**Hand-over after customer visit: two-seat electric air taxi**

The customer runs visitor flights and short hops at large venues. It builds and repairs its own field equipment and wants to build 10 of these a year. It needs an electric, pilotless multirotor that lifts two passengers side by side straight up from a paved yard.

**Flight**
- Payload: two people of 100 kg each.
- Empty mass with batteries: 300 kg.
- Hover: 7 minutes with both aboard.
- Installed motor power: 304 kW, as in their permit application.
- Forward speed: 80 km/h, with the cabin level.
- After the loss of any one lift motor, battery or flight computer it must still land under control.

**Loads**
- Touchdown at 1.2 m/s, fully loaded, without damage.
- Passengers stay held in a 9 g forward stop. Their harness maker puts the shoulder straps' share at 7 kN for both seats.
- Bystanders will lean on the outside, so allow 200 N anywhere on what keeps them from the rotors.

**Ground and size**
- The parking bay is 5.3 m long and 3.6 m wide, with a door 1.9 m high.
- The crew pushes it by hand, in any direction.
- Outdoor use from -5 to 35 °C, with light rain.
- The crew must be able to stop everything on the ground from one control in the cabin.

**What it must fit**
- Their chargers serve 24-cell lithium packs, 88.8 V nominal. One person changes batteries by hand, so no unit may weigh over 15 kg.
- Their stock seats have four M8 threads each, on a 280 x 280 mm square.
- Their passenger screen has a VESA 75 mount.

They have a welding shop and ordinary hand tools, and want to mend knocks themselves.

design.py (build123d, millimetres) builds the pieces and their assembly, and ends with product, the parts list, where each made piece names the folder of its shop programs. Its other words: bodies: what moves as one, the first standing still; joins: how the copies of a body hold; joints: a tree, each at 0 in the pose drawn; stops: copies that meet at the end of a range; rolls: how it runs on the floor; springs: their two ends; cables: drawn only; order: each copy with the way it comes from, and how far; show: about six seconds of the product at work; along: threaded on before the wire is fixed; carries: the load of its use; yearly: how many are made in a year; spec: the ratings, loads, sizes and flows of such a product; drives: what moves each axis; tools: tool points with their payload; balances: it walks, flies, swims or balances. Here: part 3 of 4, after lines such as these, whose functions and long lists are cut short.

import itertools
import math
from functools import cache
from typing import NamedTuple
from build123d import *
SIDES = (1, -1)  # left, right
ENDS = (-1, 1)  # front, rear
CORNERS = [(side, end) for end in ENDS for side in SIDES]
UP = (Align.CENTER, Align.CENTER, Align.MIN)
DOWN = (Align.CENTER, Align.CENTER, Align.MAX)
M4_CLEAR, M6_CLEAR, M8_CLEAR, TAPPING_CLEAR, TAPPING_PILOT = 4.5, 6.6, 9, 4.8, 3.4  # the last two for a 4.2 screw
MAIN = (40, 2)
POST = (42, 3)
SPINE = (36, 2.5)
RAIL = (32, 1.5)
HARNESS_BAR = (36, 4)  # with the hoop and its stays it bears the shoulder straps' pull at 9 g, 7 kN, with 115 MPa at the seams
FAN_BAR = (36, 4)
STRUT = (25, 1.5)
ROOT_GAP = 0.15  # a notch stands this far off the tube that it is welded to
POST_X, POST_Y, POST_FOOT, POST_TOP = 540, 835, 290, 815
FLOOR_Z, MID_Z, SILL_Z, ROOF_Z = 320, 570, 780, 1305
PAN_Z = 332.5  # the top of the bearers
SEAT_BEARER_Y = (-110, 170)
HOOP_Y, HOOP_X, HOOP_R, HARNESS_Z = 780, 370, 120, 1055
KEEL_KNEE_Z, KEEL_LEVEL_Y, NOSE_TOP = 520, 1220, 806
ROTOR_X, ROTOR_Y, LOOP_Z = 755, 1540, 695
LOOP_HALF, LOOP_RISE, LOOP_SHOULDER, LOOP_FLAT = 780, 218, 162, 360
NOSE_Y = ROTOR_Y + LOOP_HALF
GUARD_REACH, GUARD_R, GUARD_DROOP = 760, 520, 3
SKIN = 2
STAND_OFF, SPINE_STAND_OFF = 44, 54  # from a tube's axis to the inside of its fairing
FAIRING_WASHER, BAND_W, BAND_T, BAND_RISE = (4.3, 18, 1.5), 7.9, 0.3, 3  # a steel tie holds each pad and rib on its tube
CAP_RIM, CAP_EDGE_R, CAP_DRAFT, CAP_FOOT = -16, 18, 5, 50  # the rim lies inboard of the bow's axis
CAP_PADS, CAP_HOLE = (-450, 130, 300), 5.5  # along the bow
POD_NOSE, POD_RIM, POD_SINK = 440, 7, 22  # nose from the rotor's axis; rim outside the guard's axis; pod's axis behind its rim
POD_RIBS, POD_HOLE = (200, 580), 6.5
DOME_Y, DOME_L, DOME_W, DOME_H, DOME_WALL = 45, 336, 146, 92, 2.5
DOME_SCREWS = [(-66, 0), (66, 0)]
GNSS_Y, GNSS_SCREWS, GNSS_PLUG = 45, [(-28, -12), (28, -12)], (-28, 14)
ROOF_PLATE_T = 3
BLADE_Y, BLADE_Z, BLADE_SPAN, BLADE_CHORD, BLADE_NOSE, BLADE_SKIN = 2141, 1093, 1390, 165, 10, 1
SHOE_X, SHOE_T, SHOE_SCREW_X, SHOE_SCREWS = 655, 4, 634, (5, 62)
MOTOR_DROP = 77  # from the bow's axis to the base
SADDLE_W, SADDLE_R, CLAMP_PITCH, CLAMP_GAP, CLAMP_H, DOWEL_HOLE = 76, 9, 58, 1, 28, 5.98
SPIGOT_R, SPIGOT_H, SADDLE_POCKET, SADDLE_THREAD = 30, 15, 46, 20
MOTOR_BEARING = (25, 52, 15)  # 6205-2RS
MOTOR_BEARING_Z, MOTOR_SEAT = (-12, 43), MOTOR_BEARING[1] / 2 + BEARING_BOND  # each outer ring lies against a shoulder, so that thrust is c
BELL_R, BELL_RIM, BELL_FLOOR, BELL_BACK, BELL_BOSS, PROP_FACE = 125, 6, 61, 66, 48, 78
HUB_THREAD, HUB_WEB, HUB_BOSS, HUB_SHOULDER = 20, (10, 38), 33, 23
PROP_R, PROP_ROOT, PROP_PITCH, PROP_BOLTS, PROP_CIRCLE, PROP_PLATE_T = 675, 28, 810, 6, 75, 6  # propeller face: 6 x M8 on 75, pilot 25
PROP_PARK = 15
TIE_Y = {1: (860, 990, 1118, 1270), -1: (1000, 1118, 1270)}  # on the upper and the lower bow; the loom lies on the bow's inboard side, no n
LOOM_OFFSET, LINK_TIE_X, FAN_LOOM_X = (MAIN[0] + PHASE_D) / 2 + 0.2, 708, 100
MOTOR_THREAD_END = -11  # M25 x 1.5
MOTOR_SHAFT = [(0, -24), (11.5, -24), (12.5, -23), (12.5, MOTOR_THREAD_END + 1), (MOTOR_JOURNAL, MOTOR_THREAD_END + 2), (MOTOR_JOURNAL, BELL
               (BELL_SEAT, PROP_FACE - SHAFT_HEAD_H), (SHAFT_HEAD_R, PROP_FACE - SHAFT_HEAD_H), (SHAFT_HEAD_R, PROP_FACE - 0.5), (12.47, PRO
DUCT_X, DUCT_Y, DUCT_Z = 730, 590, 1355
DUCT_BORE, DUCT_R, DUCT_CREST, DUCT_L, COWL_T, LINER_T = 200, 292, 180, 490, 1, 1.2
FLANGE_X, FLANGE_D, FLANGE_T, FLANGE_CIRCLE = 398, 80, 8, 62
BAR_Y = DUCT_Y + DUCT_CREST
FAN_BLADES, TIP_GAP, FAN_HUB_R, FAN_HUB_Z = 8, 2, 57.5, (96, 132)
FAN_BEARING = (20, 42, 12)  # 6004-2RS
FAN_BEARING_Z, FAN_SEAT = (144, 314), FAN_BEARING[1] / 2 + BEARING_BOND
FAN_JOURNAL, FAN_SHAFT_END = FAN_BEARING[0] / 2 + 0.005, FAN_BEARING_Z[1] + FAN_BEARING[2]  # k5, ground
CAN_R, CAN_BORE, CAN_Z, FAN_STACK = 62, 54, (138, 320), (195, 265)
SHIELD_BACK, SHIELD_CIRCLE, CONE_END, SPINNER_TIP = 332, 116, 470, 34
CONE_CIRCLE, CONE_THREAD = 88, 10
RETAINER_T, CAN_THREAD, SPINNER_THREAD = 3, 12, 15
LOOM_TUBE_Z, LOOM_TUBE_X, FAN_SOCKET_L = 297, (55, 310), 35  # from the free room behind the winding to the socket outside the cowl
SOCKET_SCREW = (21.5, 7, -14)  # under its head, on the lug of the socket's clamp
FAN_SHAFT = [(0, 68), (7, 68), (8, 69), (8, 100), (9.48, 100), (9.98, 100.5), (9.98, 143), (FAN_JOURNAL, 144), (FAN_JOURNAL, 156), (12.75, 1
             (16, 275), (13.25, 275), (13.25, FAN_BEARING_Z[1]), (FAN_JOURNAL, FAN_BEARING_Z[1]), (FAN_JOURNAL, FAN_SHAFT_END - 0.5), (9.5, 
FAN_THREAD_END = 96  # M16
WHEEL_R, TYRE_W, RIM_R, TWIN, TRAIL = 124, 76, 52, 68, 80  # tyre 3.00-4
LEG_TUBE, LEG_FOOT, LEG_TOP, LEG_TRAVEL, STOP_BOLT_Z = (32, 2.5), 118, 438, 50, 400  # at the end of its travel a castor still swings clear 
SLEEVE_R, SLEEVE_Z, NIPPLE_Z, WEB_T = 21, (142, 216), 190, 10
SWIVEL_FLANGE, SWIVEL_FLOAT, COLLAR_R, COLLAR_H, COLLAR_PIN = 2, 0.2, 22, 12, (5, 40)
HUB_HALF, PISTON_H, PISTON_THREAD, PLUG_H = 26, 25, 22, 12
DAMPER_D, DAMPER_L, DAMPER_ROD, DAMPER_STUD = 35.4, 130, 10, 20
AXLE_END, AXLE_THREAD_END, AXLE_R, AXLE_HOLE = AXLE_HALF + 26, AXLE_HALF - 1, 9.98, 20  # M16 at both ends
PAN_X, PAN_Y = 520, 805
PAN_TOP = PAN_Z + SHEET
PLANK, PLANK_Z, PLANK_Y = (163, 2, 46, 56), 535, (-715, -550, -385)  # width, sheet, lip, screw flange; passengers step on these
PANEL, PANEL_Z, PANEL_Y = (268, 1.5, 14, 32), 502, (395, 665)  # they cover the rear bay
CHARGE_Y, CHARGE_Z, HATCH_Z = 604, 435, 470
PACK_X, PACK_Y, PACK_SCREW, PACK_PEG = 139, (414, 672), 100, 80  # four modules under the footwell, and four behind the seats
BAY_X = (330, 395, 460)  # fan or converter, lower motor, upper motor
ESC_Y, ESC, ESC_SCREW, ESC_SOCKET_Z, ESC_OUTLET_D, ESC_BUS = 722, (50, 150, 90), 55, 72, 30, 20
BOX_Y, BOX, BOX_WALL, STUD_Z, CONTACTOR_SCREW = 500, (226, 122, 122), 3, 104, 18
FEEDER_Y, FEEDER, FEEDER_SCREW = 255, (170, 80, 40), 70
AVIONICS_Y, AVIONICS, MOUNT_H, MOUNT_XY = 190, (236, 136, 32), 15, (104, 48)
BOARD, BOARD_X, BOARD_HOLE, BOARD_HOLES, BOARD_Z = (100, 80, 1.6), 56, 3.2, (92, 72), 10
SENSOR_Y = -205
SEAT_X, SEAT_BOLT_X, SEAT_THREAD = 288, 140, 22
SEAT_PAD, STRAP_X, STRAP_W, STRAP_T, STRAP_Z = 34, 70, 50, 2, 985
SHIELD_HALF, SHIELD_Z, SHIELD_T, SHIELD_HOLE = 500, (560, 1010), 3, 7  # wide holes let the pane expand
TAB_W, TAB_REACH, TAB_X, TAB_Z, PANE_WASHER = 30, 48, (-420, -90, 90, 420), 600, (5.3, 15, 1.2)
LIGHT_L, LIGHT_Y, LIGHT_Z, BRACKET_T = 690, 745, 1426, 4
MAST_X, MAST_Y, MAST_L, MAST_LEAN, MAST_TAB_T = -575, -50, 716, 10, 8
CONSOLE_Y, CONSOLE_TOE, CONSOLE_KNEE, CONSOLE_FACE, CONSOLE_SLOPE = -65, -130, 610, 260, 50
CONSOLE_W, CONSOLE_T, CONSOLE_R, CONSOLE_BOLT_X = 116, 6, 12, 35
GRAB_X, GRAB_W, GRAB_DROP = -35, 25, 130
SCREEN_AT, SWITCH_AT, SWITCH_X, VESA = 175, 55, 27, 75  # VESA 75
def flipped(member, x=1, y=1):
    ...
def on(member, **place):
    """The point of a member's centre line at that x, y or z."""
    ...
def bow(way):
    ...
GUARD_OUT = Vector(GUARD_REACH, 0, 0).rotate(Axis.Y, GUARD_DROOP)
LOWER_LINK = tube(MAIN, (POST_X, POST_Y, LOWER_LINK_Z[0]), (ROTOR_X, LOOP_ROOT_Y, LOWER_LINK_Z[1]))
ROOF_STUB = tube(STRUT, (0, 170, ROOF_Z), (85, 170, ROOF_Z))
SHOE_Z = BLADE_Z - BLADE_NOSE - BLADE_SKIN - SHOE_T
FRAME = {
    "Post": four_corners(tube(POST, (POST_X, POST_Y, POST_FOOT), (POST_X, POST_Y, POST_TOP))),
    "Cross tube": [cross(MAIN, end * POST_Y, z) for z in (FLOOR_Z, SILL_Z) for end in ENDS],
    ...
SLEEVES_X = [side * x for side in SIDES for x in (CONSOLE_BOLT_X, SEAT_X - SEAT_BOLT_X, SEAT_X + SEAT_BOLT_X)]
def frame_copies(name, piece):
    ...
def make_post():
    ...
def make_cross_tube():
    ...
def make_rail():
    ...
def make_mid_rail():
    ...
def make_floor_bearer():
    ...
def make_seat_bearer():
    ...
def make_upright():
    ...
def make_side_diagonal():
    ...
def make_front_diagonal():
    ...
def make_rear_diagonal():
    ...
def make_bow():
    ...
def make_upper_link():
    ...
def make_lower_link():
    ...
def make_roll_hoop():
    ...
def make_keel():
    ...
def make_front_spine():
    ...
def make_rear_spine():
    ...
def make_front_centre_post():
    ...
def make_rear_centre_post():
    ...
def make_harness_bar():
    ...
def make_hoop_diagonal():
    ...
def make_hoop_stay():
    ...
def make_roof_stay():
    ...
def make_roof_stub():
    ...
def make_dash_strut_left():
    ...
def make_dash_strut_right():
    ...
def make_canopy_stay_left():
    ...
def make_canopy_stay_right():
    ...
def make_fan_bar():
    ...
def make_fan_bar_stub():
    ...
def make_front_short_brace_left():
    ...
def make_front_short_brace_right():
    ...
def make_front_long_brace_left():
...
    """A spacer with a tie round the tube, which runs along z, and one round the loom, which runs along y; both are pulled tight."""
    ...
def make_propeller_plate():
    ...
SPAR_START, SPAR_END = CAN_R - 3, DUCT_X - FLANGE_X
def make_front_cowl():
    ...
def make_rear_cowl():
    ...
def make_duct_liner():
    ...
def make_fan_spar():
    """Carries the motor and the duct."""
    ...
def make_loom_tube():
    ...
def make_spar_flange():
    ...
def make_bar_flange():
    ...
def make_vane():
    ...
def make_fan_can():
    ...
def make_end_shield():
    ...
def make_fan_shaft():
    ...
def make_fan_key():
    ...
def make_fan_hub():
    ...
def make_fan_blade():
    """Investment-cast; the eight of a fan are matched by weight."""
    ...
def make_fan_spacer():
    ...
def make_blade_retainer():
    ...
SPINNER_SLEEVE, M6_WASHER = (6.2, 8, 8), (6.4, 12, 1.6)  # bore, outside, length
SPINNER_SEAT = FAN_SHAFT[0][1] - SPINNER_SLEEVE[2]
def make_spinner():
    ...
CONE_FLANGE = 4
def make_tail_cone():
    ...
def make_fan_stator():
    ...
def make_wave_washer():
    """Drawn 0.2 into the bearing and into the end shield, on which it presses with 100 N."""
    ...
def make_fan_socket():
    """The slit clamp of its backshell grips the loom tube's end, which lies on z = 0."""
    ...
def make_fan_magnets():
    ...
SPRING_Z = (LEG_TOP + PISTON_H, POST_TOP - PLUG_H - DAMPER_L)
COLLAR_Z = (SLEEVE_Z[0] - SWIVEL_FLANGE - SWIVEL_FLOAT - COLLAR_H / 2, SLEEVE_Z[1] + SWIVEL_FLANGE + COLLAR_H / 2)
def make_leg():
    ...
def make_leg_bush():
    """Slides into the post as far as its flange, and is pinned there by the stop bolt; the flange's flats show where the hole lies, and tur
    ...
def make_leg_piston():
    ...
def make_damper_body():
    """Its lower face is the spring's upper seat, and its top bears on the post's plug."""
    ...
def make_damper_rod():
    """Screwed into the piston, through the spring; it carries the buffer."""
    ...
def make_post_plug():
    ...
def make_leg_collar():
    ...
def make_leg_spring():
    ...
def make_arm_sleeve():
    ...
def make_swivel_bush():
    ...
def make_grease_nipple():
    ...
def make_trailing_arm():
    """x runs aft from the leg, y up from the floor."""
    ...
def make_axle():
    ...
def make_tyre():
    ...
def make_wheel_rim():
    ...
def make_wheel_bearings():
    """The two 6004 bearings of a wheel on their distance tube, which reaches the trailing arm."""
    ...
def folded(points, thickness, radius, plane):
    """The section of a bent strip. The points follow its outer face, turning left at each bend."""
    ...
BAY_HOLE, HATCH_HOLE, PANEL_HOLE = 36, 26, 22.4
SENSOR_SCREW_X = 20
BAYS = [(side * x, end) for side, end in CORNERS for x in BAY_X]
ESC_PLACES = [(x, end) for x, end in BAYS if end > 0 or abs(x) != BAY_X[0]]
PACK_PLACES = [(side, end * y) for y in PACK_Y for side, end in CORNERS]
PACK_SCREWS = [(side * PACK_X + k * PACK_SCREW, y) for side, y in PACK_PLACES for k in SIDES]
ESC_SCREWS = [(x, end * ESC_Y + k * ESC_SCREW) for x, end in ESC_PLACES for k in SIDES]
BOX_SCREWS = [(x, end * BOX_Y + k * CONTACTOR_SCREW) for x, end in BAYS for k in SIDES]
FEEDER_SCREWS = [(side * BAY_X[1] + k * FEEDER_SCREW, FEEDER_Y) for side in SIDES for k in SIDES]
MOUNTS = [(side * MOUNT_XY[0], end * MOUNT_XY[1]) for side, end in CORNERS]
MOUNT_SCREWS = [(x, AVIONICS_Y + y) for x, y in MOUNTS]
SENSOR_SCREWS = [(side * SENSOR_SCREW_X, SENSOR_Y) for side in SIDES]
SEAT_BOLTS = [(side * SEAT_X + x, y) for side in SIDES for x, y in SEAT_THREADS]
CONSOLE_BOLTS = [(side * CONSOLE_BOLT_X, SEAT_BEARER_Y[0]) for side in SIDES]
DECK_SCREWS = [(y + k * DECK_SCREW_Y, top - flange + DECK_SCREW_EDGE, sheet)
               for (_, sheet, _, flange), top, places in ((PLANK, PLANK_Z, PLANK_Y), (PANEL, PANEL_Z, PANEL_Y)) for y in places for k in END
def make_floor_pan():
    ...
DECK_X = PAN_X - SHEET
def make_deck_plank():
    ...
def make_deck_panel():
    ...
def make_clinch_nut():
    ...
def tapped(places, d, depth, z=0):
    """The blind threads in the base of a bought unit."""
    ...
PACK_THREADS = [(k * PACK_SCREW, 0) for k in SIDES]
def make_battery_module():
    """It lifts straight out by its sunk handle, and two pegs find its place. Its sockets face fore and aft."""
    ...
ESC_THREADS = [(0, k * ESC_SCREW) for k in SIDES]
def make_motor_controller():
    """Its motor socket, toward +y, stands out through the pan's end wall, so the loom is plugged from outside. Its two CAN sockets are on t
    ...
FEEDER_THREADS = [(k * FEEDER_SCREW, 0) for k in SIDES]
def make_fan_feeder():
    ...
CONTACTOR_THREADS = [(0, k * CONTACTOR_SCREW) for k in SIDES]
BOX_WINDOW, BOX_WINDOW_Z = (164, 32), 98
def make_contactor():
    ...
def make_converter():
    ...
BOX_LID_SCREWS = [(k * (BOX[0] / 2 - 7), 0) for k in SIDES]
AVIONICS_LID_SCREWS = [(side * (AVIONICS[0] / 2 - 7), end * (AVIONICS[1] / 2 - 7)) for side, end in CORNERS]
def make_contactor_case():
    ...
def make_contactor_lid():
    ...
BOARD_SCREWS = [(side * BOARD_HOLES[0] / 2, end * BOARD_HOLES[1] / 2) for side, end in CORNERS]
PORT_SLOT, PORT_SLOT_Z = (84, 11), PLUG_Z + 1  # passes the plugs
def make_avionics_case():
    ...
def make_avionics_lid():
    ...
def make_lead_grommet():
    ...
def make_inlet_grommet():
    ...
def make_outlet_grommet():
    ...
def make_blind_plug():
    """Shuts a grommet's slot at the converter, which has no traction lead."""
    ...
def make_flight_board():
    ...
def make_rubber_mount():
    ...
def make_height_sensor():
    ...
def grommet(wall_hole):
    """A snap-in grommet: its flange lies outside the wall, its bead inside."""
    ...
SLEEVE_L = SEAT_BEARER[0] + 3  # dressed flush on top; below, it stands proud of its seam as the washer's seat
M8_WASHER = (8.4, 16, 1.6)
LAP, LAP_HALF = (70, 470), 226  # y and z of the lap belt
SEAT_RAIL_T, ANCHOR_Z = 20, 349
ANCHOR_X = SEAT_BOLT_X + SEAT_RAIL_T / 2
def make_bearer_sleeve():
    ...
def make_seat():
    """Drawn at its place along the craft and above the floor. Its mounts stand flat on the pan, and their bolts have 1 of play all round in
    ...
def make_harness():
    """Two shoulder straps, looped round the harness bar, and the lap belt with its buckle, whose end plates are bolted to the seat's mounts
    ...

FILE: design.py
def make_grab_loop():
    """Hitched round a roof stub, which runs along x."""
    turn = STRUT[0] / 2 + STRAP_T
    with BuildPart() as part:
        with BuildSketch(Plane.YZ):
            Circle(turn)
            with Locations((0, -turn - GRAB_DROP / 2)):
                SlotOverall(GRAB_DROP + 2 * STRAP_T - 1, 2 * turn, rotation=90)
                SlotOverall(GRAB_DROP - 1, STRUT[0], rotation=90, mode=Mode.SUBTRACT)
            Circle(STRUT[0] / 2, mode=Mode.SUBTRACT)
        extrude(amount=GRAB_W / 2, both=True)
    return part.part


SHIELD_Y = -POST_Y - MAIN[0] / 2


def tab_foot(stock):
    """How far from a tube's axis a tab behind the pane meets it."""
    return math.sqrt((stock[0] / 2) ** 2 - (MAIN[0] / 2 - SHIELD_T) ** 2) + ROOT_GAP


SCREEN_TABS = [*[(x, SILL_Z + tab_foot(MAIN) + TAB_REACH, (0, 0, -1)) for x in TAB_X], *[(side * (POST_X - tab_foot(POST) - TAB_REACH), TAB_Z, (side, 0, 0)) for side in SIDES]]


def make_screen_tab():
    """Its origin lies in its hole; x runs to the tube that it is welded to."""
    with BuildPart() as part:
        with BuildSketch():
            add(outline([(TAB_REACH, TAB_W / 2), (-12, TAB_W / 2), (-12, -TAB_W / 2), (TAB_REACH, -TAB_W / 2)], [8, 8]))
            Circle(2.75, mode=Mode.SUBTRACT)
        extrude(amount=SHIELD_T / 2, both=True)
    return part.part


def make_windscreen():
    with BuildPart() as part:
        with BuildSketch() as pane:
            Polygon((-SHIELD_HALF, SHIELD_Z[0]), (SHIELD_HALF, SHIELD_Z[0]), (SHIELD_HALF, SILL_Z + 60), (SHIELD_HALF - 130, SHIELD_Z[1]), (130 - SHIELD_HALF, SHIELD_Z[1]),
                    (-SHIELD_HALF, SILL_Z + 60), align=None)
            fillet(pane.vertices(), 40)
            with Locations(*[(x, z) for x, z, _ in SCREEN_TABS]):
                Circle(SHIELD_HOLE / 2, mode=Mode.SUBTRACT)
        extrude(amount=SHIELD_T)
    return part.part


CONSOLE_PLANE = Plane((0, CONSOLE_Y, CONSOLE_KNEE), (-1, 0, 0), Vector(0, 0, 1).rotate(Axis.X, -CONSOLE_SLOPE))  # on the face, y up its slope
SCREEN_SCREWS = [(side * VESA / 2, SCREEN_AT + end * VESA / 2) for side, end in CORNERS]
SWITCHES = [(side * SWITCH_X, SWITCH_AT) for side in SIDES]
CONSOLE_HOLES = [(4.5, SCREEN_SCREWS), (PANEL_HOLE, SWITCHES), (14, [(0, SCREEN_AT)])]


def make_console():
    tip = CONSOLE_PLANE.from_local_coords((0, CONSOLE_FACE, 0))
    with BuildPart() as part:
        extrude(folded([(CONSOLE_TOE, PAN_TOP), (CONSOLE_Y, PAN_TOP), (CONSOLE_Y, CONSOLE_KNEE), (tip.Y, tip.Z)], CONSOLE_T, CONSOLE_R, Plane.YZ), amount=CONSOLE_W / 2, both=True)
        with Locations((0, 0, PAN_TOP)), Locations(*CONSOLE_BOLTS):
            Cylinder(M8_CLEAR / 2, CONSOLE_T, align=UP, mode=Mode.SUBTRACT)
        with BuildSketch(CONSOLE_PLANE):
            for d, places in CONSOLE_HOLES:
                with Locations(*places):
                    Circle(d / 2)
        extrude(amount=-CONSOLE_T, mode=Mode.SUBTRACT)
    return part.part


def make_touchscreen():
    with BuildPart() as part:
        with BuildSketch():
            RectangleRounded(112, 170, 8)
        extrude(amount=22)
        with Locations((0, 0, 22)):
            Box(92, 152, 1, mode=Mode.SUBTRACT)
        Cylinder(5, 10, align=DOWN)
        with GridLocations(VESA, VESA, 2, 2):
            Cylinder(2, 9, align=UP, mode=Mode.SUBTRACT)
    return part.part


SWITCH_DEPTH = 40


def panel_switch(mushroom):
    """For a 22 mm panel hole."""
    with BuildPart() as part:
        Cylinder(11, SWITCH_DEPTH, align=DOWN)
        if mushroom:
            revolve(half_section([(0, 0), (15, 0), (15, 14), (20, 16), (20, 23), (13, 28), (0, 29)]))
            revolve(half_section([(15, 0), (25, 0), (25, 30), (23, 30), (23, 3), (15, 3)]))  # guard
        else:
            Cylinder(15, 10, align=UP)
            Box(4, 20, 30, align=UP)
    return part.part


def make_charge_socket():
    with BuildPart() as part:
        revolve(half_section([(0, -SWITCH_DEPTH), (11, -SWITCH_DEPTH), (11, 0), (15, 0), (15, 14), (13, 16), (0, 16)]))
    return part.part


def make_switch_nut():
    return ring(22, 30, 6)


LENS_PITCH, LENSES = 110, 6


def make_light_bar():
    with BuildPart() as part:
        with BuildSketch(Plane.YZ):
            RectangleRounded(44, 38, 8)
        extrude(amount=LIGHT_L / 2, both=True)
        with Locations((0, -22, 3)):
            Box(LENSES * LENS_PITCH, 12, 26, mode=Mode.SUBTRACT)
        with GridLocations(LIGHT_L, 0, 2, 1):
            Cylinder(3, 28, rotation=(0, 90, 0), mode=Mode.SUBTRACT)
    return part.part


def make_light_lens():
    with BuildPart() as part:
        with Locations((0, -18, 3)):
            Box(LENSES * LENS_PITCH, 4, 26)
        with BuildSketch(Plane.XZ.offset(20)):
            with Locations((0, 3)), GridLocations(LENS_PITCH, 0, LENSES, 1):
                RectangleRounded(LENS_PITCH - 10, 24, 8)
        extrude(amount=6)
    return part.part


def make_light_bracket():
    """x runs aft from the fan bar's axis, y up."""
    x, y = LIGHT_Y - BAR_Y, LIGHT_Z - DUCT_Z
    with BuildPart() as part:
        with BuildSketch():
            add(outline([(12, 0), (12, y - 14), (x + 22, y + 20), (x - 24, y + 20), (x - 24, y - 22), (-12, y - 25), (-12, 0)], [8] * 5))
            Circle(FAN_BAR[0] / 2 + ROOT_GAP, mode=Mode.SUBTRACT)
            with Locations((x, y)):
                Circle(3.3, mode=Mode.SUBTRACT)
        extrude(amount=BRACKET_T / 2, both=True)
    return part.part


def tube_plug(stock):
    head, grip = stock[0] / 2, stock[0] / 2 - stock[1] + 0.02
    with BuildPart() as part:
        revolve(half_section([(0, -12), (grip - 1, -12), (grip, -11), (grip, 0), (head, 0), (head, 2), (head - 2, 4), (0, 4)]))
    return part.part


def make_mast_tab():
    with BuildPart() as part:
        with BuildSketch():
            with Locations((14, 0)):
                RectangleRounded(66, 40, 8)
            Circle(M8_CLEAR / 2, mode=Mode.SUBTRACT)
        extrude(amount=MAST_TAB_T)
    return part.part


MAST_STUD = 20


def make_radio_mast():
    with BuildPart() as part:
        Cylinder(4, MAST_STUD, align=DOWN)
        Cylinder(14, 40, align=UP)
        with Locations(Pos(0, 0, 36) * Rot(MAST_LEAN, 0, 0)):
            Cylinder(6, MAST_L, align=UP)
            with Locations((0, 0, MAST_L)):
                Cylinder(18, 110, align=DOWN)
    return part.part


def make_gnss_antenna():
    with BuildPart() as part:
        revolve(half_section([(0, 0), (40, 0), (40, 14), (30, 24), (0, 26)]))
        with Locations(GNSS_PLUG):
            Cylinder(4, 8, align=DOWN)
        with Locations(*GNSS_SCREWS):
            Cylinder(2, 9, align=UP, mode=Mode.SUBTRACT)
    return part.part


# ---------------------------------------------------------------- Where things go

def facing(at, way, x=None):
    """A place whose z points that way."""
    return Plane(at, x_dir=x, z_dir=way).location


def lifted(places, z, flip=False):
    return [place * Pos(0, 0, z) * Rot(180 * flip, 0, 0) for place in places]


def each(places, *spots):
    return [place * spot for place in places for spot in spots]


def circle_of(diameter, count, z, start=0, flip=False):
    return [Rot(0, 0, start + k * 360 / count) * Pos(diameter / 2, 0, z) * Rot(180 * flip, 0, 0) for k in range(count)]


def from_below(places, z=PAN_Z):
    return [facing((x, y, z), (0, 0, -1)) for x, y in places]


def along_bow(y, side=1, end=1, level=1):
    """A place on a bow's axis: z runs along it, x inboard."""
    here, ahead = [on(flipped(bow(level), side, end), y=end * (y + k)) for k in (0, 1)]
    return facing(here, ahead - here, (-side, 0, 0))


def across_link(side=1, end=1):
    """Where an upper motor's loom climbs past the lower link: z runs along the link, x away from the rotor."""
    link = flipped(LOWER_LINK, side, end)
    along = link.points[1] - link.points[0]
    return facing(on(link, x=side * LINK_TIE_X), along, along.cross(Vector(0, 0, side * end)))


def fan_loom_ties(y, z):
    return [facing((side * FAN_LOOM_X, y, z), (1, 0, 0), (0, 1, 0)) for side in SIDES]


UNITS = [(side, end, level) for side, end in CORNERS for level in (1, -1)]  # level 1 hangs from the top of its loop
HANDS = [side * end * level for side, end, level in UNITS]
MOTORS = [facing((side * ROTOR_X, end * ROTOR_Y, LOOP_Z + level * (LOOP_RISE - MOTOR_DROP)), (0, 0, -level), (end * level, 0, 0)) for side, end, level in UNITS]
BELLS = [place * Rot(0, 0, 90 + PROP_PARK) for place in MOTORS]
PROPELLERS = [place * Pos(0, 0, PROP_FACE + PROP_ROOT / 2) * Rot(180 * (level > 0), 0, 0) for place, (_, _, level) in zip(BELLS, UNITS)]
CLAMPS = lifted(MOTORS, -MOTOR_DROP, flip=True)
FANS = [facing((side * DUCT_X, DUCT_Y, DUCT_Z), (0, 1, 0), (-side, 0, 0)) for side in SIDES]
FAN_SOCKETS = each(FANS, facing((LOOM_TUBE_X[1], 0, LOOM_TUBE_Z), (1, 0, 0), (0, 0, 1)))
FLANGES = each(FANS, facing((SPAR_END, 0, DUCT_CREST), (1, 0, 0), (0, 1, 0)))
LEGS = [Pos(side * POST_X, end * POST_Y, 0) for side, end in CORNERS]
WHEELS = each(LEGS, *[facing((side * TWIN, TRAIL, WHEEL_R), (side, 0, 0)) for side in SIDES])
CAPS = {side: [facing((side * (ROTOR_X + CAP_RIM), end * ROTOR_Y, LOOP_Z), (side, 0, 0), (0, side, 0)) for end in ENDS] for side in SIDES}
CAP_PAD_PLACES = [facing(on(bow_, y=y), (side, 0, 0), on(bow_, y=y + 1) - on(bow_, y=y))
                  for (side, end), bow_ in zip(CORNERS, FRAME["Bow"]) for y in [end * ROTOR_Y + s for s in CAP_PADS]]
PODS = [facing(Vector(side * ROTOR_X, end * (ROTOR_Y + POD_NOSE), LOOP_Z) + out * (GUARD_REACH + POD_RIM), out, (0, -end, 0))
        for side, end in CORNERS for out in [Vector(side * GUARD_OUT.X, 0, GUARD_OUT.Z).normalized()]]
FAIRING_SCREWS = each([FAIRING_PLACE], *FAIRING_FIXINGS) + each(PODS, *POD_FIXINGS)
KEEL_WEBS = [facing(Vector(side * o.X, -o.Y, o.Z), Vector(-n.X, side * n.Y, -side * n.Z), Vector(side * x.X, -x.Y, x.Z))
             for side in SIDES for n, x in [(WEB_PLANE.z_dir, WEB_PLANE.x_dir)] for o in [WEB_PLANE.origin]]
ROOF = Pos(0, DOME_Y, ROOF_Z + SPINE[0] / 2)
PACKS = [Pos(side * PACK_X, y, PAN_TOP) * Rot(0, 0, 90 - 90 * side) for side, y in PACK_PLACES]
BOXES = [Pos(side * BAY_X[1], end * BOX_Y, PAN_TOP) * Rot(0, 0, 90 - 90 * end) for side, end in CORNERS]
BAY_UNITS = {(x, end): Pos(x, end * BOX_Y, PAN_TOP + BOX_WALL) * Rot(0, 0, 90 - 90 * end) for x, end in BAYS}
AVIONICS_PLACE = Pos(0, AVIONICS_Y, PAN_TOP + MOUNT_H)
BOARDS = [AVIONICS_PLACE * Pos(side * BOARD_X, 0, BOARD_Z) for side in SIDES]
SEATS = [Pos(side * SEAT_X, 0, 0) for side in SIDES]
CONSOLE = CONSOLE_PLANE.location
PANE_FIXINGS = [facing((x, SHIELD_Y - SHIELD_T, z), (0, -1, 0)) for x, z, _ in SCREEN_TABS]
LIGHT_PLACE = Pos(0, LIGHT_Y, LIGHT_Z)
MAST = Pos(MAST_X, MAST_Y, SILL_Z + RAIL[0] / 2)

if __name__ == "__main__":
    def put(piece, places):
        return [place * piece for place in places]

    motor_inner, motor_outer, fan_inner, fan_outer = inner_ring(MOTOR_BEARING), outer_ring(MOTOR_BEARING), inner_ring(FAN_BEARING), outer_ring(FAN_BEARING)
    m4_button, m5_button, m6_cap, m8_nut, m16_nut, lid_screw = button_screw(4, 10), button_screw(5, 12), cap_screw(6, 16), lock_nut(8), lock_nut(16), tapping_screw(4.2, 13)
    motor_bearings = each(MOTORS, *[Pos(0, 0, z) for z in MOTOR_BEARING_Z])
    fan_bearings = each(FANS, *[Pos(0, 0, z) for z in FAN_BEARING_Z])
    assembly = Compound(children=[
        *frame_copies("Post", make_post()),  # Post
        *frame_copies("Cross tube", make_cross_tube()),  # Cross tube
        *frame_copies("Rail", make_rail()),  # Rail
        *frame_copies("Mid rail", make_mid_rail()),  # Mid rail
        *frame_copies("Floor bearer", make_floor_bearer()),  # Floor bearer
        *frame_copies("Seat bearer", make_seat_bearer()),  # Seat bearer
        *frame_copies("Upright", make_upright()),  # Upright
        *frame_copies("Side diagonal", make_side_diagonal()),  # Side diagonal
        *frame_copies("Front diagonal", make_front_diagonal()),  # Front diagonal
        *frame_copies("Rear diagonal", make_rear_diagonal()),  # Rear diagonal
        *frame_copies("Bow", make_bow()),  # Bow
        *frame_copies("Upper link", make_upper_link()),  # Upper link
        *frame_copies("Lower link", make_lower_link()),  # Lower link
        *frame_copies("Roll hoop", make_roll_hoop()),  # Roll hoop
        *frame_copies("Keel", make_keel()),  # Keel
        *frame_copies("Front spine", make_front_spine()),  # Front spine
        *frame_copies("Rear spine", make_rear_spine()),  # Rear spine
        *frame_copies("Front centre post", make_front_centre_post()),  # Front centre post
        *frame_copies("Rear centre post", make_rear_centre_post()),  # Rear centre post
        *frame_copies("Harness bar", make_harness_bar()),  # Harness bar
        *frame_copies("Hoop diagonal", make_hoop_diagonal()),  # Hoop diagonal
        *frame_copies("Hoop stay", make_hoop_stay()),  # Hoop stay
        *frame_copies("Roof stay", make_roof_stay()),  # Roof stay
        *frame_copies("Roof stub", make_roof_stub()),  # Roof stub
        *frame_copies("Dash strut left", make_dash_strut_left()),  # Dash strut left
        *frame_copies("Dash strut right", make_dash_strut_right()),  # Dash strut right
        *frame_copies("Canopy stay left", make_canopy_stay_left()),  # Canopy stay left
        *frame_copies("Canopy stay right", make_canopy_stay_right()),  # Canopy stay right
        *frame_copies("Fan bar", make_fan_bar()),  # Fan bar
        *frame_copies("Fan bar stub", make_fan_bar_stub()),  # Fan bar stub
        *frame_copies("Front short brace left", make_front_short_brace_left()),  # Front short brace left
        *frame_copies("Front short brace right", make_front_short_brace_right()),  # Front short brace right
        *frame_copies("Front long brace left", make_front_long_brace_left()),  # Front long brace left
        *frame_copies("Front long brace right", make_front_long_brace_right()),  # Front long brace right
        *frame_copies("Rear long brace left", make_rear_long_brace_left()),  # Rear long brace left
        *frame_copies("Rear long brace right", make_rear_long_brace_right()),  # Rear long brace right
        *frame_copies("Rear short brace left", make_rear_short_brace_left()),  # Rear short brace left
        *frame_copies("Rear short brace right", make_rear_short_brace_right()),  # Rear short brace right

        *frame_copies("Keel brace left", make_keel_brace_left()),  # Keel brace left
        *frame_copies("Keel brace right", make_keel_brace_right()),  # Keel brace right
        *frame_copies("Outer keel stay", make_outer_keel_stay()),  # Outer keel stay
        *frame_copies("Inner keel stay", make_inner_keel_stay()),  # Inner keel stay
        *frame_copies("Truss rail", make_truss_rail()),  # Truss rail
        *frame_copies("Truss lacing", make_truss_lacing()),  # Truss lacing
        *frame_copies("Guard", make_guard()),  # Guard
        *frame_copies("Guard gusset", make_guard_gusset()),  # Guard gusset
        *frame_copies("Front tail strut left", make_front_tail_strut_left()),  # Front tail strut left
        *frame_copies("Front tail strut right", make_front_tail_strut_right()),  # Front tail strut right
        *frame_copies("Rear tail strut left", make_rear_tail_strut_left()),  # Rear tail strut left
        *frame_copies("Rear tail strut right", make_rear_tail_strut_right()),  # Rear tail strut right
        *put(make_post_plug(), lifted(LEGS, POST_TOP) + [Pos(0, end * NOSE_Y, NOSE_TOP) for end in ENDS]),  # Post plug
        *put(tube_plug(STRUT), [facing(stub.points[1], stub.points[1] - stub.points[0]) for stub in FRAME["Roof stub"]]),  # Stub plug
        *put(make_bearer_sleeve(), [Pos(x, y, PAN_Z - SLEEVE_L) for y in SEAT_BEARER_Y for x in SLEEVES_X]),  # Bearer sleeve
        *put(make_screen_tab(), [facing((x, SHIELD_Y + SHIELD_T / 2, z), (0, 1, 0), way) for x, z, way in SCREEN_TABS]),  # Screen tab
        *put(make_keel_web(), KEEL_WEBS),  # Keel web
        Pos(0, 0, PAN_Z) * make_floor_pan(),  # Floor pan-1
        ROOF * make_roof_plate(),  # Roof plate-1
        MAST * make_mast_tab(),  # Mast tab-1
        *put(make_tail_shoe(), [Pos(side * SHOE_X, BLADE_Y, SHOE_Z + SHOE_T / 2) * Rot(0, 90 - 90 * side, 0) for side in SIDES]),  # Tail shoe
        *put(make_light_bracket(), [facing((side * (LIGHT_L + BRACKET_T) / 2, BAR_Y, DUCT_Z), (1, 0, 0), (0, 1, 0)) for side in SIDES]),  # Light bracket
        *put(make_bar_flange(), FLANGES),  # Bar flange
        *put(make_dowel(), each(FLANGES, *circle_of(FLANGE_CIRCLE, 2, -5))),  # Flange dowel

        *put(make_motor_saddle(), MOTORS),  # Motor saddle
        *put(make_clamp_cap(), CLAMPS),  # Clamp cap
        *put(make_dowel(), lifted(CLAMPS, CLAMP_H - 12)),  # Dowel
        *put(cap_screw(8, 45), each(CLAMPS, *[Pos(x, y, CLAMP_H) for x, y in CAP_SCREWS])),  # Cap screw
        *put(cap_screw(8, 120), each(CLAMPS, *circle_of(CLAMP_PITCH * math.sqrt(2), 4, CLAMP_H, 45))),  # Clamp bolt
        *put(make_motor_hub(), MOTORS),  # Motor hub
        *put(make_lift_stator(), MOTORS),  # Lift stator
        *put(motor_outer, motor_bearings),  # Motor bearing outer
        *put(motor_inner, motor_bearings),  # Motor bearing inner
        *put(make_bearing_spacer(), lifted(MOTORS, MOTOR_BEARING_Z[0] + MOTOR_BEARING[2])),  # Bearing spacer
        *put(make_bell_shim(), lifted(MOTORS, BELL_FLOOR - SHIM_L)),  # Bell shim
        *put(make_shaft_nut(), lifted(MOTORS, MOTOR_BEARING_Z[0])),  # Shaft nut
        *put(make_motor_shaft(), BELLS),  # Motor shaft
        *put(make_motor_bell(), BELLS),  # Motor bell
        *put(make_magnet_ring(), BELLS),  # Magnet ring
        *put(propeller(1), [place for place, hand in zip(PROPELLERS, HANDS) if hand > 0]),  # Propeller CCW
        *put(propeller(-1), [place for place, hand in zip(PROPELLERS, HANDS) if hand < 0]),  # Propeller CW
        *put(make_propeller_plate(), lifted(BELLS, PROP_FACE + PROP_ROOT)),  # Propeller plate
        *put(hexagon_bolt(50), each(BELLS, *circle_of(PROP_CIRCLE, PROP_BOLTS, PROP_FACE + PROP_ROOT + PROP_PLATE_T))),  # Propeller bolt
        *put(make_cable_tie(), [along_bow(y, side, end, level) for side, end, level in UNITS for y in TIE_Y[level]]),  # Cable tie
        *put(cross_tie(MAIN), [across_link(*corner) for corner in CORNERS] + fan_loom_ties(POST_Y, SILL_Z)),  # Cross tie
        *put(cross_tie(HARNESS_BAR), fan_loom_ties(HOOP_Y, HARNESS_Z)),  # Small cross tie

        *put(make_fan_can(), FANS),  # Fan can
        *put(make_vane(), each(FANS, *[Rot(0, 0, angle) * Rot(90, 0, 0) for angle in (90, 180, 270)])),  # Vane
        *put(make_duct_liner(), FANS),  # Duct liner
        *put(make_fan_spar(), lifted(FANS, DUCT_CREST)),  # Fan spar
        *put(make_loom_tube(), lifted(FANS, LOOM_TUBE_Z)),  # Loom tube
        *put(make_fan_socket(), FAN_SOCKETS),  # Fan socket
        *put(cap_screw(4, 16), each(FAN_SOCKETS, facing(SOCKET_SCREW, (0, 1, 0)))),  # Socket screw
        *put(make_front_cowl(), each(FANS, Rot(0, 0, -90))),  # Front cowl
        *put(make_rear_cowl(), each(lifted(FANS, DUCT_L, flip=True), Rot(0, 0, -90))),  # Rear cowl
        *put(make_spar_flange(), lifted(FLANGES, -FLANGE_T)),  # Spar flange
        *put(m6_cap, each(FLANGES, *circle_of(FLANGE_CIRCLE, 4, FLANGE_T, 45))),  # Flange screw
        *put(make_fan_stator(), FANS),  # Fan stator
        *put(make_end_shield(), FANS),  # End shield
        *put(make_tail_cone(), FANS),  # Tail cone
        *put(cap_screw(4, 20), each(FANS, *circle_of(SHIELD_CIRCLE, 4, SHIELD_BACK, 45))),  # Shield screw
        *put(cap_screw(4, 12), each(FANS, *circle_of(CONE_CIRCLE, 2, SHIELD_BACK + CONE_FLANGE))),  # Cone screw
        *put(make_wave_washer(), lifted(FANS, FAN_SHAFT_END)),  # Wave washer
        *put(fan_outer, fan_bearings),  # Fan bearing outer
        *put(fan_inner, fan_bearings),  # Fan bearing inner
        *put(make_fan_shaft(), FANS),  # Fan shaft
        *put(make_fan_magnets(), lifted(FANS, FAN_STACK[0])),  # Fan magnets
        *put(make_fan_spacer(), lifted(FANS, FAN_HUB_Z[1])),  # Fan spacer
        *put(make_fan_key(), FANS),  # Fan key
        *put(make_fan_hub(), FANS),  # Fan hub
        *put(make_fan_blade(), each(FANS, *circle_of(0, FAN_BLADES, 0))),  # Fan blade
        *put(make_blade_retainer(), lifted(FANS, FAN_HUB_Z[0], flip=True)),  # Blade retainer
        *put(m16_nut, lifted(FANS, FAN_HUB_Z[0] - RETAINER_T, flip=True)),  # Fan nut
        *put(make_spinner(), FANS),  # Spinner
        *put(ring(*SPINNER_SLEEVE), lifted(FANS, SPINNER_SEAT)),  # Spinner sleeve
        *put(ring(*M6_WASHER), lifted(FANS, SPINNER_SEAT, flip=True)),  # Spinner washer
        *put(cap_screw(6, 20), lifted(FANS, SPINNER_SEAT - M6_WASHER[2], flip=True)),  # Spinner screw

        *put(make_leg_spring(), lifted(LEGS, SPRING_Z[0])),  # Leg spring
        *put(make_damper_body(), lifted(LEGS, SPRING_Z[1])),  # Damper body
        *put(make_damper_rod(), lifted(LEGS, SPRING_Z[0])),  # Damper rod
        *put(make_leg_bush(), lifted(LEGS, POST_FOOT)),  # Leg bush
        *put(cap_screw(8, 55), each(LEGS, facing((POST[0] / 2, 0, STOP_BOLT_Z), (1, 0, 0)))),  # Stop bolt
        *put(m8_nut, each(LEGS, facing((-POST[0] / 2, 0, STOP_BOLT_Z), (-1, 0, 0)))),  # Stop nut
        *put(make_leg(), LEGS),  # Leg
        *put(make_leg_piston(), lifted(LEGS, LEG_TOP)),  # Leg piston
        *put(tube_plug(LEG_TUBE), lifted(LEGS, LEG_FOOT, flip=True)),  # Leg plug
        *put(make_arm_sleeve(), LEGS),  # Arm sleeve
        *put(make_trailing_arm(), each(LEGS, Plane.YZ.location)),  # Trailing arm
        *put(make_leg_collar(), each(LEGS, *[Pos(0, 0, z) for z in COLLAR_Z])),  # Leg collar
        *put(ring(3, *COLLAR_PIN), each(LEGS, *[facing((-COLLAR_PIN[1] / 2, 0, z), (1, 0, 0)) for z in COLLAR_Z])),  # Collar pin
        *put(make_swivel_bush(), each(LEGS, Pos(0, 0, SLEEVE_Z[0]) * Rot(180, 0, 0), Pos(0, 0, SLEEVE_Z[1]))),  # Swivel bush
        *put(make_grease_nipple(), each(LEGS, facing((0, -SLEEVE_R, NIPPLE_Z), (0, -1, 0)))),  # Grease nipple
        *put(make_axle(), each(LEGS, facing((0, TRAIL, WHEEL_R), (1, 0, 0)))),  # Axle
        *put(make_wheel_bearings(), WHEELS),  # Wheel bearings
        *put(make_wheel_rim(), WHEELS),  # Wheel rim
        *put(make_tyre(), WHEELS),  # Tyre
        *put(ring(17, 30, 3), lifted(WHEELS, HUB_HALF)),  # Axle washer
        *put(m16_nut, lifted(WHEELS, HUB_HALF + 3)),  # Axle nut

        *put(make_battery_module(), PACKS),  # Battery module
        *put(button_screw(8, 16), from_below(PACK_SCREWS)),  # Battery screw
        *put(make_motor_controller(), [Pos(x, end * ESC_Y, PAN_TOP) * Rot(0, 0, 90 - 90 * end) for x, end in ESC_PLACES]),  # Motor controller
        *put(m5_button, from_below(ESC_SCREWS)),  # Controller screw
        *put(grommet(BAY_HOLE), [facing((x, end * PAN_Y, PAN_TOP + ESC_SOCKET_Z), (0, -end, 0)) for x, end in ESC_PLACES]),  # Grommet
        *put(make_contactor_case(), BOXES),  # Contactor case
        *put(make_inlet_grommet(), each(BOXES, Rot(0, 0, 180) * Pos(0, BOX[1] / 2, BOX_WINDOW_Z))),  # Inlet grommet
        *put(make_outlet_grommet(), each(BOXES, Pos(0, BOX[1] / 2, BOX_WINDOW_Z))),  # Outlet grommet
        *put(make_blind_plug(), [facing((side * BAY_X[0], k * BOX[1] / 2 - BOX_Y, PAN_TOP + STUD_Z), (0, k, 0), (1, 0, 0)) for side in SIDES for k in ENDS]),  # Blind plug
        *put(make_contactor(), [BAY_UNITS[bay] for bay in ESC_PLACES]),  # Contactor
        *put(make_converter(), [BAY_UNITS[bay] for bay in BAYS if bay not in ESC_PLACES]),  # Converter
        *put(button_screw(5, 16), from_below(BOX_SCREWS)),  # Contactor screw
        *put(make_contactor_lid(), lifted(BOXES, BOX[2])),  # Contactor lid
        *put(lid_screw, each(BOXES, *[Pos(x, y, BOX[2] + BOX_WALL) for x, y in BOX_LID_SCREWS])),  # Contactor lid screw
        *put(make_fan_feeder(), [Pos(side * BAY_X[1], FEEDER_Y, PAN_TOP) for side in SIDES]),  # Fan feeder
        *put(m5_button, from_below(FEEDER_SCREWS)),  # Feeder screw
        *put(make_rubber_mount(), [Pos(x, y, PAN_TOP) for x, y in MOUNT_SCREWS]),  # Rubber mount
        *put(button_screw(5, 10), from_below(MOUNT_SCREWS)),  # Mount screw
        *put(lock_nut(5), [AVIONICS_PLACE * Pos(x, y, BOX_WALL) for x, y in MOUNTS]),  # Mount nut
        AVIONICS_PLACE * make_avionics_case(),  # Avionics case-1
        *put(make_lead_grommet(), [AVIONICS_PLACE * Rot(0, 0, turn) * Pos(side * BOARD_X, AVIONICS[1] / 2, PORT_SLOT_Z) for turn in (0, 180) for side in SIDES]),  # Lead grommet
        *put(make_flight_board(), BOARDS),  # Flight board
        *put(tapping_screw(2.9, 9.5), each(BOARDS, *[Pos(x, y, BOARD[2]) for x, y in BOARD_SCREWS])),  # Board screw
        AVIONICS_PLACE * Pos(0, 0, AVIONICS[2]) * make_avionics_lid(),  # Avionics lid-1
        *put(lid_screw, [AVIONICS_PLACE * Pos(x, y, AVIONICS[2] + BOX_WALL) for x, y in AVIONICS_LID_SCREWS]),  # Avionics lid screw
        Pos(0, SENSOR_Y, PAN_TOP) * make_height_sensor(),  # Height sensor-1
        *put(m4_button, from_below(SENSOR_SCREWS)),  # Sensor screw
        *put(make_deck_plank(), [Pos(0, y, PLANK_Z) * Rot(180, 0, 0) for y in PLANK_Y]),  # Deck plank
        *put(make_deck_panel(), [Pos(0, y, PANEL_Z) * Rot(180, 0, 0) for y in PANEL_Y]),  # Deck panel
        facing((0, PAN_Y, HATCH_Z), (0, -1, 0)) * grommet(HATCH_HOLE),  # Wall grommet-1
        *put(make_clinch_nut(), [facing((side * (DECK_X - sheet), y, z), (-side, 0, 0)) for y, z, sheet in DECK_SCREWS for side in SIDES]),  # Deck nut
        *put(button_screw(5, 8), [facing((side * PAN_X, y, z), (side, 0, 0)) for side in SIDES for y, z, _ in DECK_SCREWS]),  # Deck screw
        *put(make_charge_socket(), [facing((side * PAN_X, CHARGE_Y, CHARGE_Z), (side, 0, 0)) for side in SIDES]),  # Charge socket
        *put(make_switch_nut(), [facing((side * DECK_X, CHARGE_Y, CHARGE_Z), (-side, 0, 0)) for side in SIDES]),  # Socket nut

        *put(make_seat(), SEATS),  # Seat
        *put(make_harness(), SEATS),  # Harness
        *put(cap_screw(8, 20), [seat * facing((side * (ANCHOR_X + STRAP_T), LAP[0], ANCHOR_Z), (side, 0, 0)) for side in SIDES for seat in SEATS]),  # Belt bolt
        *put(ring(*M8_WASHER), from_below(SEAT_BOLTS + CONSOLE_BOLTS, PAN_Z - SLEEVE_L)),  # Bearer washer
        *put(cap_screw(8, 65), from_below(SEAT_BOLTS, PAN_Z - SLEEVE_L - M8_WASHER[2])),  # Seat bolt
        make_console(),  # Console-1
        *put(cap_screw(8, 65), from_below(CONSOLE_BOLTS, PAN_Z - SLEEVE_L - M8_WASHER[2])),  # Console bolt
        *put(m8_nut, [Pos(x, y, PAN_TOP + CONSOLE_T) for x, y in CONSOLE_BOLTS]),  # Console nut
        CONSOLE * Pos(0, SCREEN_AT) * make_touchscreen(),  # Touchscreen-1
        *put(button_screw(4, 12), [CONSOLE * place for place in from_below(SCREEN_SCREWS, -CONSOLE_T)]),  # Screen screw
        CONSOLE * Pos(SWITCHES[1]) * panel_switch(True),  # Stop button-1
        CONSOLE * Pos(SWITCHES[0]) * panel_switch(False),  # Key switch-1
        *put(make_switch_nut(), [CONSOLE * place for place in from_below(SWITCHES, -CONSOLE_T)]),  # Switch nut
        Plane.XZ.offset(-SHIELD_Y).location * make_windscreen(),  # Windscreen-1
        *put(ring(*PANE_WASHER), PANE_FIXINGS),  # Windscreen washer
        *put(button_screw(5, 16), lifted(PANE_FIXINGS, PANE_WASHER[2])),  # Windscreen screw
        *put(lock_nut(5), lifted(PANE_FIXINGS, -2 * SHIELD_T, flip=True)),  # Windscreen nut
        LIGHT_PLACE * make_light_bar(),  # Light bar-1
        LIGHT_PLACE * make_light_lens(),  # Light lens-1
        *put(m6_cap, [LIGHT_PLACE * facing((side * (LIGHT_L / 2 + BRACKET_T), 0, 0), (side, 0, 0)) for side in SIDES]),  # Light screw
        MAST * Pos(0, 0, MAST_TAB_T) * make_radio_mast(),  # Radio mast-1
        MAST * Rot(180, 0, 0) * m8_nut,  # Mast nut-1
        ROOF * Pos(0, GNSS_Y, ROOF_PLATE_T) * make_gnss_antenna(),  # GNSS antenna-1
        *put(m4_button, [ROOF * Pos(0, GNSS_Y) * place for place in from_below(GNSS_SCREWS, 0)]),  # Antenna screw
        Pos(GRAB_X, ROOF_STUB.points[0].Y, ROOF_Z) * make_grab_loop(),  # Grab loop-1

        ROOF * Pos(0, 0, ROOF_PLATE_T) * make_roof_dome(),  # Roof dome-1
        *put(lid_screw, [ROOF * place for place in from_below(DOME_SCREWS, 0)]),  # Dome screw
        *put(make_spine_pad(), SPINE_PAD_PLACES),  # Spine pad
        *put(band_clamp(SPINE), SPINE_PAD_PLACES),  # Pad clamp
        FAIRING_PLACE * make_spine_fairing(),  # Spine fairing-1
        *put(make_cap_pad(), CAP_PAD_PLACES),  # Cap pad
        *put(make_loop_cap_left(), CAPS[1]),  # Loop cap left
        *put(make_loop_cap_right(), CAPS[-1]),  # Loop cap right
        *put(tapping_screw(4.2, 16), lifted(CAP_PAD_PLACES, STAND_OFF + SKIN)),  # Loop cap screw
        *put(make_pod_nose_rib(), PODS),  # Pod nose rib
        *put(make_pod_tail_rib(), PODS),  # Pod tail rib
        *put(make_pod(), PODS),  # Pod
        *put(band_clamp(RAIL), each(PODS, *[Pos(station, 0, -POD_RIM) for station in POD_RIBS])),  # Rib clamp
        *put(ring(*FAIRING_WASHER), FAIRING_SCREWS),  # Fairing washer
        *put(tapping_screw(4.2, 16), lifted(FAIRING_SCREWS, FAIRING_WASHER[2])),  # Fairing screw
        Pos(0, BLADE_Y, BLADE_Z) * make_tail_blade(),  # Tail blade-1
        Pos(BLADE_SPAN / 2, BLADE_Y, BLADE_Z) * make_end_plate_left(),  # End plate left-1
        Pos(-BLADE_SPAN / 2, BLADE_Y, BLADE_Z) * make_end_plate_right(),  # End plate right-1
        *put(tapping_screw(4.2, 16), from_below([(side * SHOE_SCREW_X, BLADE_Y + y) for side in SIDES for y in SHOE_SCREWS], SHOE_Z)),  # Blade screw
    ])


# ---------------------------------------------------------------- The product

def made(material, finish, *names, **more):
    return {name: {"folder": name.lower().replace(" ", "_"), "material": material, "finish": finish, **more} for name in names}


def standard(what, *names, finish="blackened steel"):
    return {name: {"bought": what, "finish": finish} for name in names}


def unit(what, material, finish, grams, **more):
    return {"bought": what, "material": material, "finish": finish, "grams": grams, **more}


def bolt_circle(diameter, count, start=0):
    return [tuple(place.position)[:2] for place in circle_of(diameter, count, 0, start)]


def thread(male, d, pitch, start, stop):
    return {"male": male, "d": d, "pitch": pitch, "from": list(start), "to": list(stop)}


ALLOY, BENDING_ALLOY, SHEET_ALLOY = "aluminium 6061-T6", "aluminium 6061-T4", "aluminium 5052-H32"
AGED = ("Bow",)  # bent in T4 and aged to T6 before welding, to bear the motor clamps
BLACK, GLOSS, ANODISED, WHITE, PLASTIC = "#17181a paint", "#0c0d0f paint", "#1a1b1e anodised", "#f4f4f0 plastic", "#1b1c1e plastic"
LIFT_MOTOR = "frameless outer-rotor motor 228 x 30, 42 rpm/V, 100 V 35 kW"
FAN_MOTOR = "frameless motor 108 x 70, 80 rpm/V, 100 V 12 kW"
WHEEL = "wheel 3.00-4 with pneumatic tyre and two sealed bearings, bore 20"
DAMPER = "hydraulic damper 35 x 50 stroke, 3.4 kN, 170 J, with rebound valve and end buffer"
BEACON = "LED light bar, amber, 12 V 18 W"

PIECES = {
    **{name: made(BENDING_ALLOY if members[0].radii and name not in AGED else ALLOY, BLACK, name)[name] for name, members in FRAME.items()},
    **made(ALLOY, BLACK, "Post plug", "Bearer sleeve", "Fan spar", "Loom tube", "Trailing arm", "Bar flange"),
    **made(ALLOY, BLACK, "Arm sleeve", threads=[thread(False, 6, 1, (0, -SLEEVE_R, NIPPLE_Z), (0, 4.5 - SLEEVE_R, NIPPLE_Z))]),
    **made("aluminium A356", BLACK, "Fan blade"),
    **made(SHEET_ALLOY, BLACK, "Keel web", "Floor pan", "Roof plate", "Mast tab", "Tail shoe", "Light bracket", "Screen tab", "Deck plank", "Deck panel", "Console"),
    **made(SHEET_ALLOY, GLOSS, "Vane", "Duct liner"),
    **made("aluminium 3003-H14", GLOSS, "Front cowl", "Rear cowl"),
    **made(SHEET_ALLOY, "#f4f4f0 paint", "Tail blade"),
    **made(ALLOY, ANODISED, "Clamp cap", "Propeller plate", "Fan hub", "Blade retainer"),
    **made(ALLOY, ANODISED, "End shield", threads=tapped(bolt_circle(CONE_CIRCLE, 2), 4, -CONE_THREAD, SHIELD_BACK)),
    **made(ALLOY, ANODISED, "Motor saddle", threads=tapped(CAP_SCREWS, 8, SADDLE_THREAD, CLAMP_GAP / 2 - MOTOR_DROP)),
    **made(ALLOY, "aluminium", "Leg collar"),
    **made(ALLOY, ANODISED, "Motor hub", threads=tapped(CLAMP_BOLTS, 8, HUB_THREAD)),
    **made(ALLOY, ANODISED, "Motor bell", threads=tapped(bolt_circle(PROP_CIRCLE, PROP_BOLTS), 8, PROP_FACE - BELL_FLOOR, BELL_FLOOR)),
    **made(ALLOY, BLACK, "Fan can", threads=tapped(bolt_circle(SHIELD_CIRCLE, 4, 45), 4, -CAN_THREAD, CAN_Z[1])),
    **made(ALLOY, BLACK, "Spar flange", threads=tapped(bolt_circle(FLANGE_CIRCLE, 4, 45), 6, FLANGE_T)),
    **made("alloy steel 42CrMo4", "blackened steel", "Motor shaft", threads=[thread(True, 25, 1.5, (0, 0, MOTOR_SHAFT[0][1]), (0, 0, MOTOR_THREAD_END))]),
    **made("steel C45", "blackened steel", "Fan shaft", threads=[thread(True, 16, 2, (0, 0, FAN_SHAFT[0][1]), (0, 0, FAN_THREAD_END)), *tapped([(0, 0)], 6, SPINNER_THREAD, FAN_SHAFT[0][1])]),
    **made("steel C45", "blackened steel", "Axle", threads=[thread(True, 16, 2, (0, 0, k * AXLE_END), (0, 0, k * AXLE_THREAD_END)) for k in SIDES]),
    **made("stainless steel 303", "stainless steel", "Bearing spacer", "Bell shim", "Fan spacer"),
    **made("structural steel S355", "blackened steel", "Leg"),
    **made("spring steel", "blackened steel", "Leg spring"),
    **made("acetal (POM)", PLASTIC, "Leg bush"),
    **made("acetal (POM)", PLASTIC, "Leg piston", threads=tapped([(0, 0)], 8, -PISTON_THREAD, PISTON_H)),
    **made("ASA", WHITE, "Spine fairing", "Loop cap left", "Loop cap right", "Pod"),
    **made("PA12", WHITE, "Roof dome", "End plate left", "End plate right"),
    **made("PA12", PLASTIC, "Spine pad", "Cap pad", "Pod nose rib", "Pod tail rib", "Spinner", "Tail cone", "Contactor case", "Contactor lid", "Avionics case", "Avionics lid"),
    **made("PC", "clear", "Windscreen"),
    **made("FR4", "green", "Flight board"),  # its status lamp is for the bench, and is read with the lid off

    **standard("ISO4762 M8x120", "Clamp bolt"),
    **standard("ISO4762 M8x65", "Seat bolt", "Console bolt"),
    **standard("ISO4762 M8x55", "Stop bolt"),
    **standard("ISO4017 M8x50", "Propeller bolt"),  # a ring spanner reaches them from the side, between the two propellers
    **standard("ISO4762 M8x45", "Cap screw"),
    **standard("ISO4762 M8x20", "Belt bolt"),
    **standard("ISO4762 M6x20", "Spinner screw"),
    **standard("ISO4762 M6x16", "Flange screw", "Light screw"),
    **standard("ISO4762 M4x20", "Shield screw"),
    **standard("ISO4762 M4x16", "Socket screw"),
    **standard("ISO4762 M4x12", "Cone screw"),
    **standard("ISO7380 M8x16", "Battery screw"),
    **standard("ISO7380 M5x16", "Contactor screw", "Windscreen screw"),
    **standard("ISO7380 M5x12", "Controller screw", "Feeder screw"),
    **standard("ISO7380 M5x10", "Mount screw"),
    **standard("ISO7380 M5x8", "Deck screw"),
    **standard("ISO7380 M4x12", "Screen screw"),
    **standard("ISO7380 M4x10", "Sensor screw", "Antenna screw"),
    **standard("TAPPING 4.2x16", "Blade screw"),
    **standard("TAPPING 4.2x16", "Loop cap screw", "Fairing screw", finish="#f4f4f0 paint"),
    **standard("TAPPING 4.2x13", "Contactor lid screw", "Avionics lid screw", "Dome screw"),

    **standard("TAPPING 2.9x9.5", "Board screw"),
    **standard("ISO7040 M16", "Fan nut", "Axle nut"),
    **standard("ISO7040 M8", "Stop nut", "Console nut", "Mast nut"),
    **standard("ISO7040 M5", "Mount nut", "Windscreen nut"),
    **standard("CLINCH M5", "Deck nut", finish="zinc steel"),
    **standard("ISO7089 M16", "Axle washer"),
    **standard("ISO7089 M8", "Bearer washer"),
    **standard("ISO7089 M6", "Spinner washer"),
    **standard("ISO2338 6x12", "Dowel", "Flange dowel", finish="steel"),
    **standard("BEARING 6205", "Motor bearing outer", "Motor bearing inner", finish="steel"),
    **standard("BEARING 6004", "Fan bearing outer", "Fan bearing inner", finish="steel"),

    "Shaft nut": unit("self-locking bearing nut KM5, M25 x 1.5", "steel", "steel", 28, threads=[thread(False, 25, 1.5, (0, 0, 0), (0, 0, -7))]),
    "Fan key": unit("parallel key DIN 6885 A 6 x 6 x 25", "steel", "steel", 7),
    "Spinner sleeve": unit("compression limiter sleeve 6.2 x 8 x 8", "steel", "steel", 1.3),
    "Wave washer": unit("wave spring washer 35 x 41.5 x 0.5 for a 6004 bearing", "spring steel", "steel", 1.5, flexible=True),
    "Collar pin": unit("spring pin ISO 8752 5 x 40", "spring steel", "blackened steel", 4),
    "Swivel bush": unit("flanged bronze bush 32 x 36 x 16", "bronze", "bronze", 34),
    "Grease nipple": unit("grease nipple DIN 71412 A M6", "steel", "zinc steel", 2.5, threads=[thread(True, 6, 1, (0, 0, 0), (0, 0, -4))]),
    "Damper body": unit(DAMPER, "aluminium", "aluminium", 280),
    "Damper rod": unit(DAMPER, "steel", "chrome", 190, threads=[thread(True, 8, 1.25, (0, 0, 0), (0, 0, -DAMPER_STUD))]),
    "Pad clamp": unit("coated steel cable tie 7.9 x 200 with ball lock", "stainless steel", "blackened steel", 4, flexible=True),
    "Rib clamp": unit("coated steel cable tie 7.9 x 200 with ball lock", "stainless steel", "blackened steel", 4, flexible=True),
    "Fairing washer": unit("wide nylon washer 4.3 x 18 x 1.5", "PA6", WHITE, 0.4),
    "Stub plug": unit("ribbed plug for tube 25 x 1.5", "LDPE", PLASTIC, 3),
    "Leg plug": unit("ribbed plug for tube 32 x 2.5", "LDPE", PLASTIC, 5),
    "Lift stator": unit(LIFT_MOTOR, "steel", "#2b211c paint", 2700),
    "Magnet ring": unit(LIFT_MOTOR, "steel", "steel", 970),
    "Fan stator": unit(FAN_MOTOR, "steel", "copper", 2600),
    "Fan magnets": unit(FAN_MOTOR, "steel", "steel", 900),
    "Propeller CCW": unit("two-blade carbon propeller 1350 x 810, counter-clockwise", "carbon", "#3a3b3d plastic", 1300),
    "Propeller CW": unit("two-blade carbon propeller 1350 x 810, clockwise", "carbon", "#3a3b3d plastic", 1300),
    "Wheel bearings": unit(WHEEL, "steel", "steel", 240),  # their outer rings turn with the rim
    "Wheel rim": unit(WHEEL, "PA6-GF30", PLASTIC, 260),
    "Tyre": unit(WHEEL, "rubber", "black rubber", 650),
    # The cells lie in a closed aluminium case, with tapped bosses in its base
    "Battery module": unit("lithium-polymer battery module 24S 88.8 V 27 Ah 500 A, with BMS protection, thermistors and fuse", "aluminium", "#33363a paint", 11800, threads=tapped(PACK_THREADS, 8, 16)),
    "Motor controller": unit("sensorless motor controller 100 V 500 A, IP65, with two isolated CAN ports, precharge and cooling fan", "aluminium", ANODISED, 950, threads=tapped(ESC_THREADS, 5, 12)),
    "Contactor": unit("sealed DC contactor 500 A, coil 12 V 2 W, its economiser with two fused inputs behind diodes", "PBT-GF30", PLASTIC, 390, threads=tapped(CONTACTOR_THREADS, 5, 12)),
    "Converter": unit("isolated DC converter 100 V to 12 V 100 W, with fuse and remote-on input", "aluminium", "aluminium", 330, threads=tapped(CONTACTOR_THREADS, 5, 12)),
    "Fan feeder": unit("potted ideal-diode battery combiner 100 V, four fused inputs limited to 60 A", "aluminium", ANODISED, 650, threads=tapped(FEEDER_THREADS, 5, 12)),
    "Fan socket": unit("three-pole motor socket 250 A, IP67, with a backshell for 25 mm conduit", "aluminium", ANODISED, 110,
                       threads=[thread(False, 4, 0.7, *[(SOCKET_SCREW[0], y, SOCKET_SCREW[2]) for y in (0, -SOCKET_SCREW[1])])]),
    "Rubber mount": unit("anti-vibration mount 20 x 15, M5 stud and M5 thread", "steel", "black rubber", 14,  # rubber between two steel discs
                         threads=[*tapped([(0, 0)], 5, 10), thread(True, 5, 0.8, (0, 0, MOUNT_H), (0, 0, MOUNT_H + 10))]),
    "Grommet": unit("cable grommet 30 x 36 x 1.5", "rubber EPDM", "black rubber", 5),
    "Wall grommet": unit("cable grommet 20 x 26 x 1.5", "rubber EPDM", "black rubber", 3),
    "Lead grommet": unit("slit multiple cable grommet 84 x 11 for six leads of 5 mm", "rubber EPDM", "black rubber", 9),
    "Inlet grommet": unit("slit multiple cable grommet 164 x 32 for five flat and two round leads", "rubber EPDM", "black rubber", 36),
    "Outlet grommet": unit("slit multiple cable grommet 164 x 32 for three flat leads", "rubber EPDM", "black rubber", 37),
    "Blind plug": unit("blind plug 24 x 12 for a cable grommet", "rubber EPDM", "black rubber", 3.5),
    "Cable tie": unit("weatherproof cable tie 7.6 x 250", "PA6", PLASTIC, 3),
    "Cross tie": unit("crossing spacer with two cable ties 7.6, for a 40 tube", "PA6", PLASTIC, 6, flexible=True),
    "Small cross tie": unit("crossing spacer with two cable ties 7.6, for a 36 tube", "PA6", PLASTIC, 6, flexible=True),
    "Grab loop": unit("sewn loop of polyester webbing 25 x 160", "fabric", "#d0321c fabric", 16),
    "Windscreen washer": unit("wide washer ISO 7093 M5", "steel", "blackened steel", 1.4),
    "Charge socket": unit("charging socket with cap, 8 poles, 100 V 20 A, M22", "PA6", PLASTIC, 60, threads=[thread(True, 22, 1, (0, 0, 0), (0, 0, -SWITCH_DEPTH))]),
    "Height sensor": unit("laser height sensor 12 V 1 W, CAN", "ABS", PLASTIC, 50, threads=tapped([(k * SENSOR_SCREW_X, 0) for k in SIDES], 4, 11)),
